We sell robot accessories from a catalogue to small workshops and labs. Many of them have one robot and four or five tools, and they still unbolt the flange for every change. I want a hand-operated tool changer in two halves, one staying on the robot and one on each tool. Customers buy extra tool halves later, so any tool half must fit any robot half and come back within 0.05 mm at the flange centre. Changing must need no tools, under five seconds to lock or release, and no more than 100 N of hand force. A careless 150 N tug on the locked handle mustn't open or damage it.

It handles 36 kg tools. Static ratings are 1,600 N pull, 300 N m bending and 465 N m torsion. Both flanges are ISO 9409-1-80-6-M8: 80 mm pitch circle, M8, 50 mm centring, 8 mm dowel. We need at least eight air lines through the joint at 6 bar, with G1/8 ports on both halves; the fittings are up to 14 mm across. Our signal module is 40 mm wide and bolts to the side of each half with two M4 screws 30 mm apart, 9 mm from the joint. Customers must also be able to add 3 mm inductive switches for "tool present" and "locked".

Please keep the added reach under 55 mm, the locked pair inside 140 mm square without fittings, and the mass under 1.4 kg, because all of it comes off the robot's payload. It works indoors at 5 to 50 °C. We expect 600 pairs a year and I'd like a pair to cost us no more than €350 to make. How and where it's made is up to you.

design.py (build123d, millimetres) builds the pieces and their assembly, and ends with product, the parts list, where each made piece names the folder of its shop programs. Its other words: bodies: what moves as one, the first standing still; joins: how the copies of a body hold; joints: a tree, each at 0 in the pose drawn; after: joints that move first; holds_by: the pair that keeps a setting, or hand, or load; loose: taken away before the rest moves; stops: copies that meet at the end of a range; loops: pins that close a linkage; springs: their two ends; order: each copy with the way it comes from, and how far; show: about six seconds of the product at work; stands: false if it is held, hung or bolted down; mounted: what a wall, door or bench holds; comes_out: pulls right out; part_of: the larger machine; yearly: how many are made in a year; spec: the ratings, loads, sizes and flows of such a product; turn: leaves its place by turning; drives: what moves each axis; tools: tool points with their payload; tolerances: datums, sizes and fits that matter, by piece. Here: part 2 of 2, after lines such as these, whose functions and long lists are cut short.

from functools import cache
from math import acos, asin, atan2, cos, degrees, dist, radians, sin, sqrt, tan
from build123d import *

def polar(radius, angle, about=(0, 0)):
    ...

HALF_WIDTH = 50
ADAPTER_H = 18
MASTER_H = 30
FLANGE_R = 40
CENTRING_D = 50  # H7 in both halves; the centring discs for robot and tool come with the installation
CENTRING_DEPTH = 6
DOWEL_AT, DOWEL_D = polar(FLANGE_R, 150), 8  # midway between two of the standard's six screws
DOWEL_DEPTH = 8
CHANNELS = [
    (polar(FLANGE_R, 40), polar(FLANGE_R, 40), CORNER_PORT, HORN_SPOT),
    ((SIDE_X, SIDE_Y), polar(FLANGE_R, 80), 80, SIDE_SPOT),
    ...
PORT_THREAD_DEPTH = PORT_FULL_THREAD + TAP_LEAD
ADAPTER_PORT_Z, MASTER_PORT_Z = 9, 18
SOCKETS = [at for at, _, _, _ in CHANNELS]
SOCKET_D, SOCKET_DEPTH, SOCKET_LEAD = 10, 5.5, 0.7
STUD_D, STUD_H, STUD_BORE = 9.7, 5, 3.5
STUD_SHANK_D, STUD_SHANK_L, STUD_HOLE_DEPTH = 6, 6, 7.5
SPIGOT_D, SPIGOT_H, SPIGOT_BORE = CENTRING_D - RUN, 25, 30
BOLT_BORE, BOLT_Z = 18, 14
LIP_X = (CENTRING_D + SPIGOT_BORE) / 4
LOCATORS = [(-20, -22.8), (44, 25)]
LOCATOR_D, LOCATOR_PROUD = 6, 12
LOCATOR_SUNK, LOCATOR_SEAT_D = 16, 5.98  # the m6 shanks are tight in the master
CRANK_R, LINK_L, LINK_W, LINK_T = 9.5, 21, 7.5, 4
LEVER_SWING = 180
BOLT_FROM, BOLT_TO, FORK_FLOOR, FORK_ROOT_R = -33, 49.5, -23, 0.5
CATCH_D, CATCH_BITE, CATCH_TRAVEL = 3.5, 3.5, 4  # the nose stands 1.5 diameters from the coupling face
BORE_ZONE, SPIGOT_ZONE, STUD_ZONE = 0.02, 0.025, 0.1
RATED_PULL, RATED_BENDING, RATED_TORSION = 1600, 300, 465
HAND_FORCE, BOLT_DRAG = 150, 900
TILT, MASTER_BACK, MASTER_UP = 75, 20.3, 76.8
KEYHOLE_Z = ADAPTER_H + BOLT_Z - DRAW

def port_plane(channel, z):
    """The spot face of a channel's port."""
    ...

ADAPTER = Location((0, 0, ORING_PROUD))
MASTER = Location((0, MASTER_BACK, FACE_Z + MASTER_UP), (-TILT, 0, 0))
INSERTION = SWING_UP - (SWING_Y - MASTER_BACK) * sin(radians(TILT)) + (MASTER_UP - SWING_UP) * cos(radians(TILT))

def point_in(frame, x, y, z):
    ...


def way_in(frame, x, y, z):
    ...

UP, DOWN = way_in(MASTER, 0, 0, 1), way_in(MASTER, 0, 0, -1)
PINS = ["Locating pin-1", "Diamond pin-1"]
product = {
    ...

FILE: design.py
    "show": [
        {"move": {"catch": CATCH_TRAVEL}, "seconds": 0.4},
        {"move": {"lever": LEVER_SWING}, "seconds": 1.5},
        {"move": {"couple.turn": TILT}, "seconds": 1},
        {"move": {"couple.slide": INSERTION}, "seconds": 1.3},
        {"move": {"lever": 0}, "seconds": 1.5},
        {"move": {"catch": 0}, "seconds": 0.4},
    ],
    "drives": [],
    "tools": [{"on": "Adapter body-1", "at": point_in(ADAPTER, 0, 0, 0), "payload_kg": 36}],
    "spec": {
        "grams": 1240,
        "mates": [[half, face] for half in ("Adapter body-1", "Master housing-1") for face in (f"PCD {2 * FLANGE_R}", "G1/8")],
        "loads": [{"on": "Locking bolt-1", "newtons": RATED_PULL, "way": DOWN, "at": point_in(MASTER, 0, 0, BOLT_Z)},
                  *[{"on": "Locking bolt-1", "newtons": 1000 * RATED_BENDING / HALF_WIDTH, "way": DOWN, "at": point_in(MASTER, x, 0, BOLT_Z)}
                    for x in (-LIP_X, LIP_X)],
                  *[{"on": pin, "newtons": round(1000 * RATED_TORSION / dist(*LOCATORS)), "way": way_in(MASTER, -y, x, 0), "at": point_in(MASTER, x, y, -1)}
                    for pin, (x, y) in zip(PINS, LOCATORS)],
                  {"joint": "lever", "newtons": HAND_FORCE},
                  {"in": "Adapter body-1", "bar": 6}, {"in": "Master housing-1", "bar": 6}],
        "work": [{"drive": "lever", "by": "hand", "out": "bolt", "travel": 2 * CRANK_R, "newtons": BOLT_DRAG}],
        "flows": [{"of": "air", "bar": 6, "bore": 3.3, "in": point_in(frame * port_plane(channel, port_z).location, 0, 0, -PORT_THREAD_DEPTH),
                   "out": point_in(frame, *channel[0], mouth_z)}
                  for frame, port_z, mouth_z in ((MASTER, MASTER_PORT_Z, -STUD_H / 2), (ADAPTER, ADAPTER_PORT_Z, ADAPTER_H - SOCKET_DEPTH))
                  for channel in CHANNELS],
    },
    "tolerances": {
        "Adapter body": {
            "general": "ISO 2768-mK",
            "datums": [[*polar(FLANGE_R, 20), ADAPTER_H], *[[*at, ADAPTER_H / 2] for at in LOCATORS]],
            "features": [*[{"at": [x, 0, KEYHOLE_Z], "d": BOLT_BORE, "size": "H7", "position": BORE_ZONE} for x in (-LIP_X, LIP_X)],
                         {"at": [0, SPIGOT_D / 2, ADAPTER_H + BOLT_Z / 2], "d": SPIGOT_D, "size": "h7", "position": SPIGOT_ZONE},
                         *[{"at": [*at, ADAPTER_H / 2], "d": LOCATOR_D, "size": "H7", "position": BORE_ZONE} for at in LOCATORS],
                         *[{"at": [*at, ADAPTER_H - SOCKET_DEPTH / 2], "d": SOCKET_D, "size": "H9", "position": STUD_ZONE} for at in SOCKETS],
                         {"at": [0, 0, CENTRING_DEPTH / 2], "d": CENTRING_D, "size": "H7"},
                         {"at": [*DOWEL_AT, DOWEL_DEPTH / 2], "d": DOWEL_D, "size": "H7"}]},
        "Master housing": {
            "general": "ISO 2768-mK",
            "datums": [[FLANGE_R, 0, 0], *[[*at, LOCATOR_SUNK / 2] for at in LOCATORS]],
            "features": [*[{"at": [x, 0, BOLT_Z], "d": BOLT_BORE, "size": "H7", "position": BORE_ZONE} for x in (BOLT_FROM, BOLT_TO)],
                         {"at": [0, CENTRING_D / 2, MASTER_H / 2], "d": CENTRING_D, "size": "H7", "position": BORE_ZONE},
                         *[{"at": [*at, LOCATOR_SUNK / 2], "d": LOCATOR_SEAT_D, "size": "H7", "position": BORE_ZONE} for at in LOCATORS],
                         *[{"at": [*at, STUD_SHANK_L / 2], "d": STUD_SHANK_D, "size": "H7", "position": STUD_ZONE} for at in SOCKETS],
                         {"at": [*DOWEL_AT, MASTER_H - DOWEL_DEPTH / 2], "d": DOWEL_D, "size": "H7"}]},
    },
    "stands": False,
    "mounted": ["Master housing-1"],
    "part_of": "industrial robot",
}
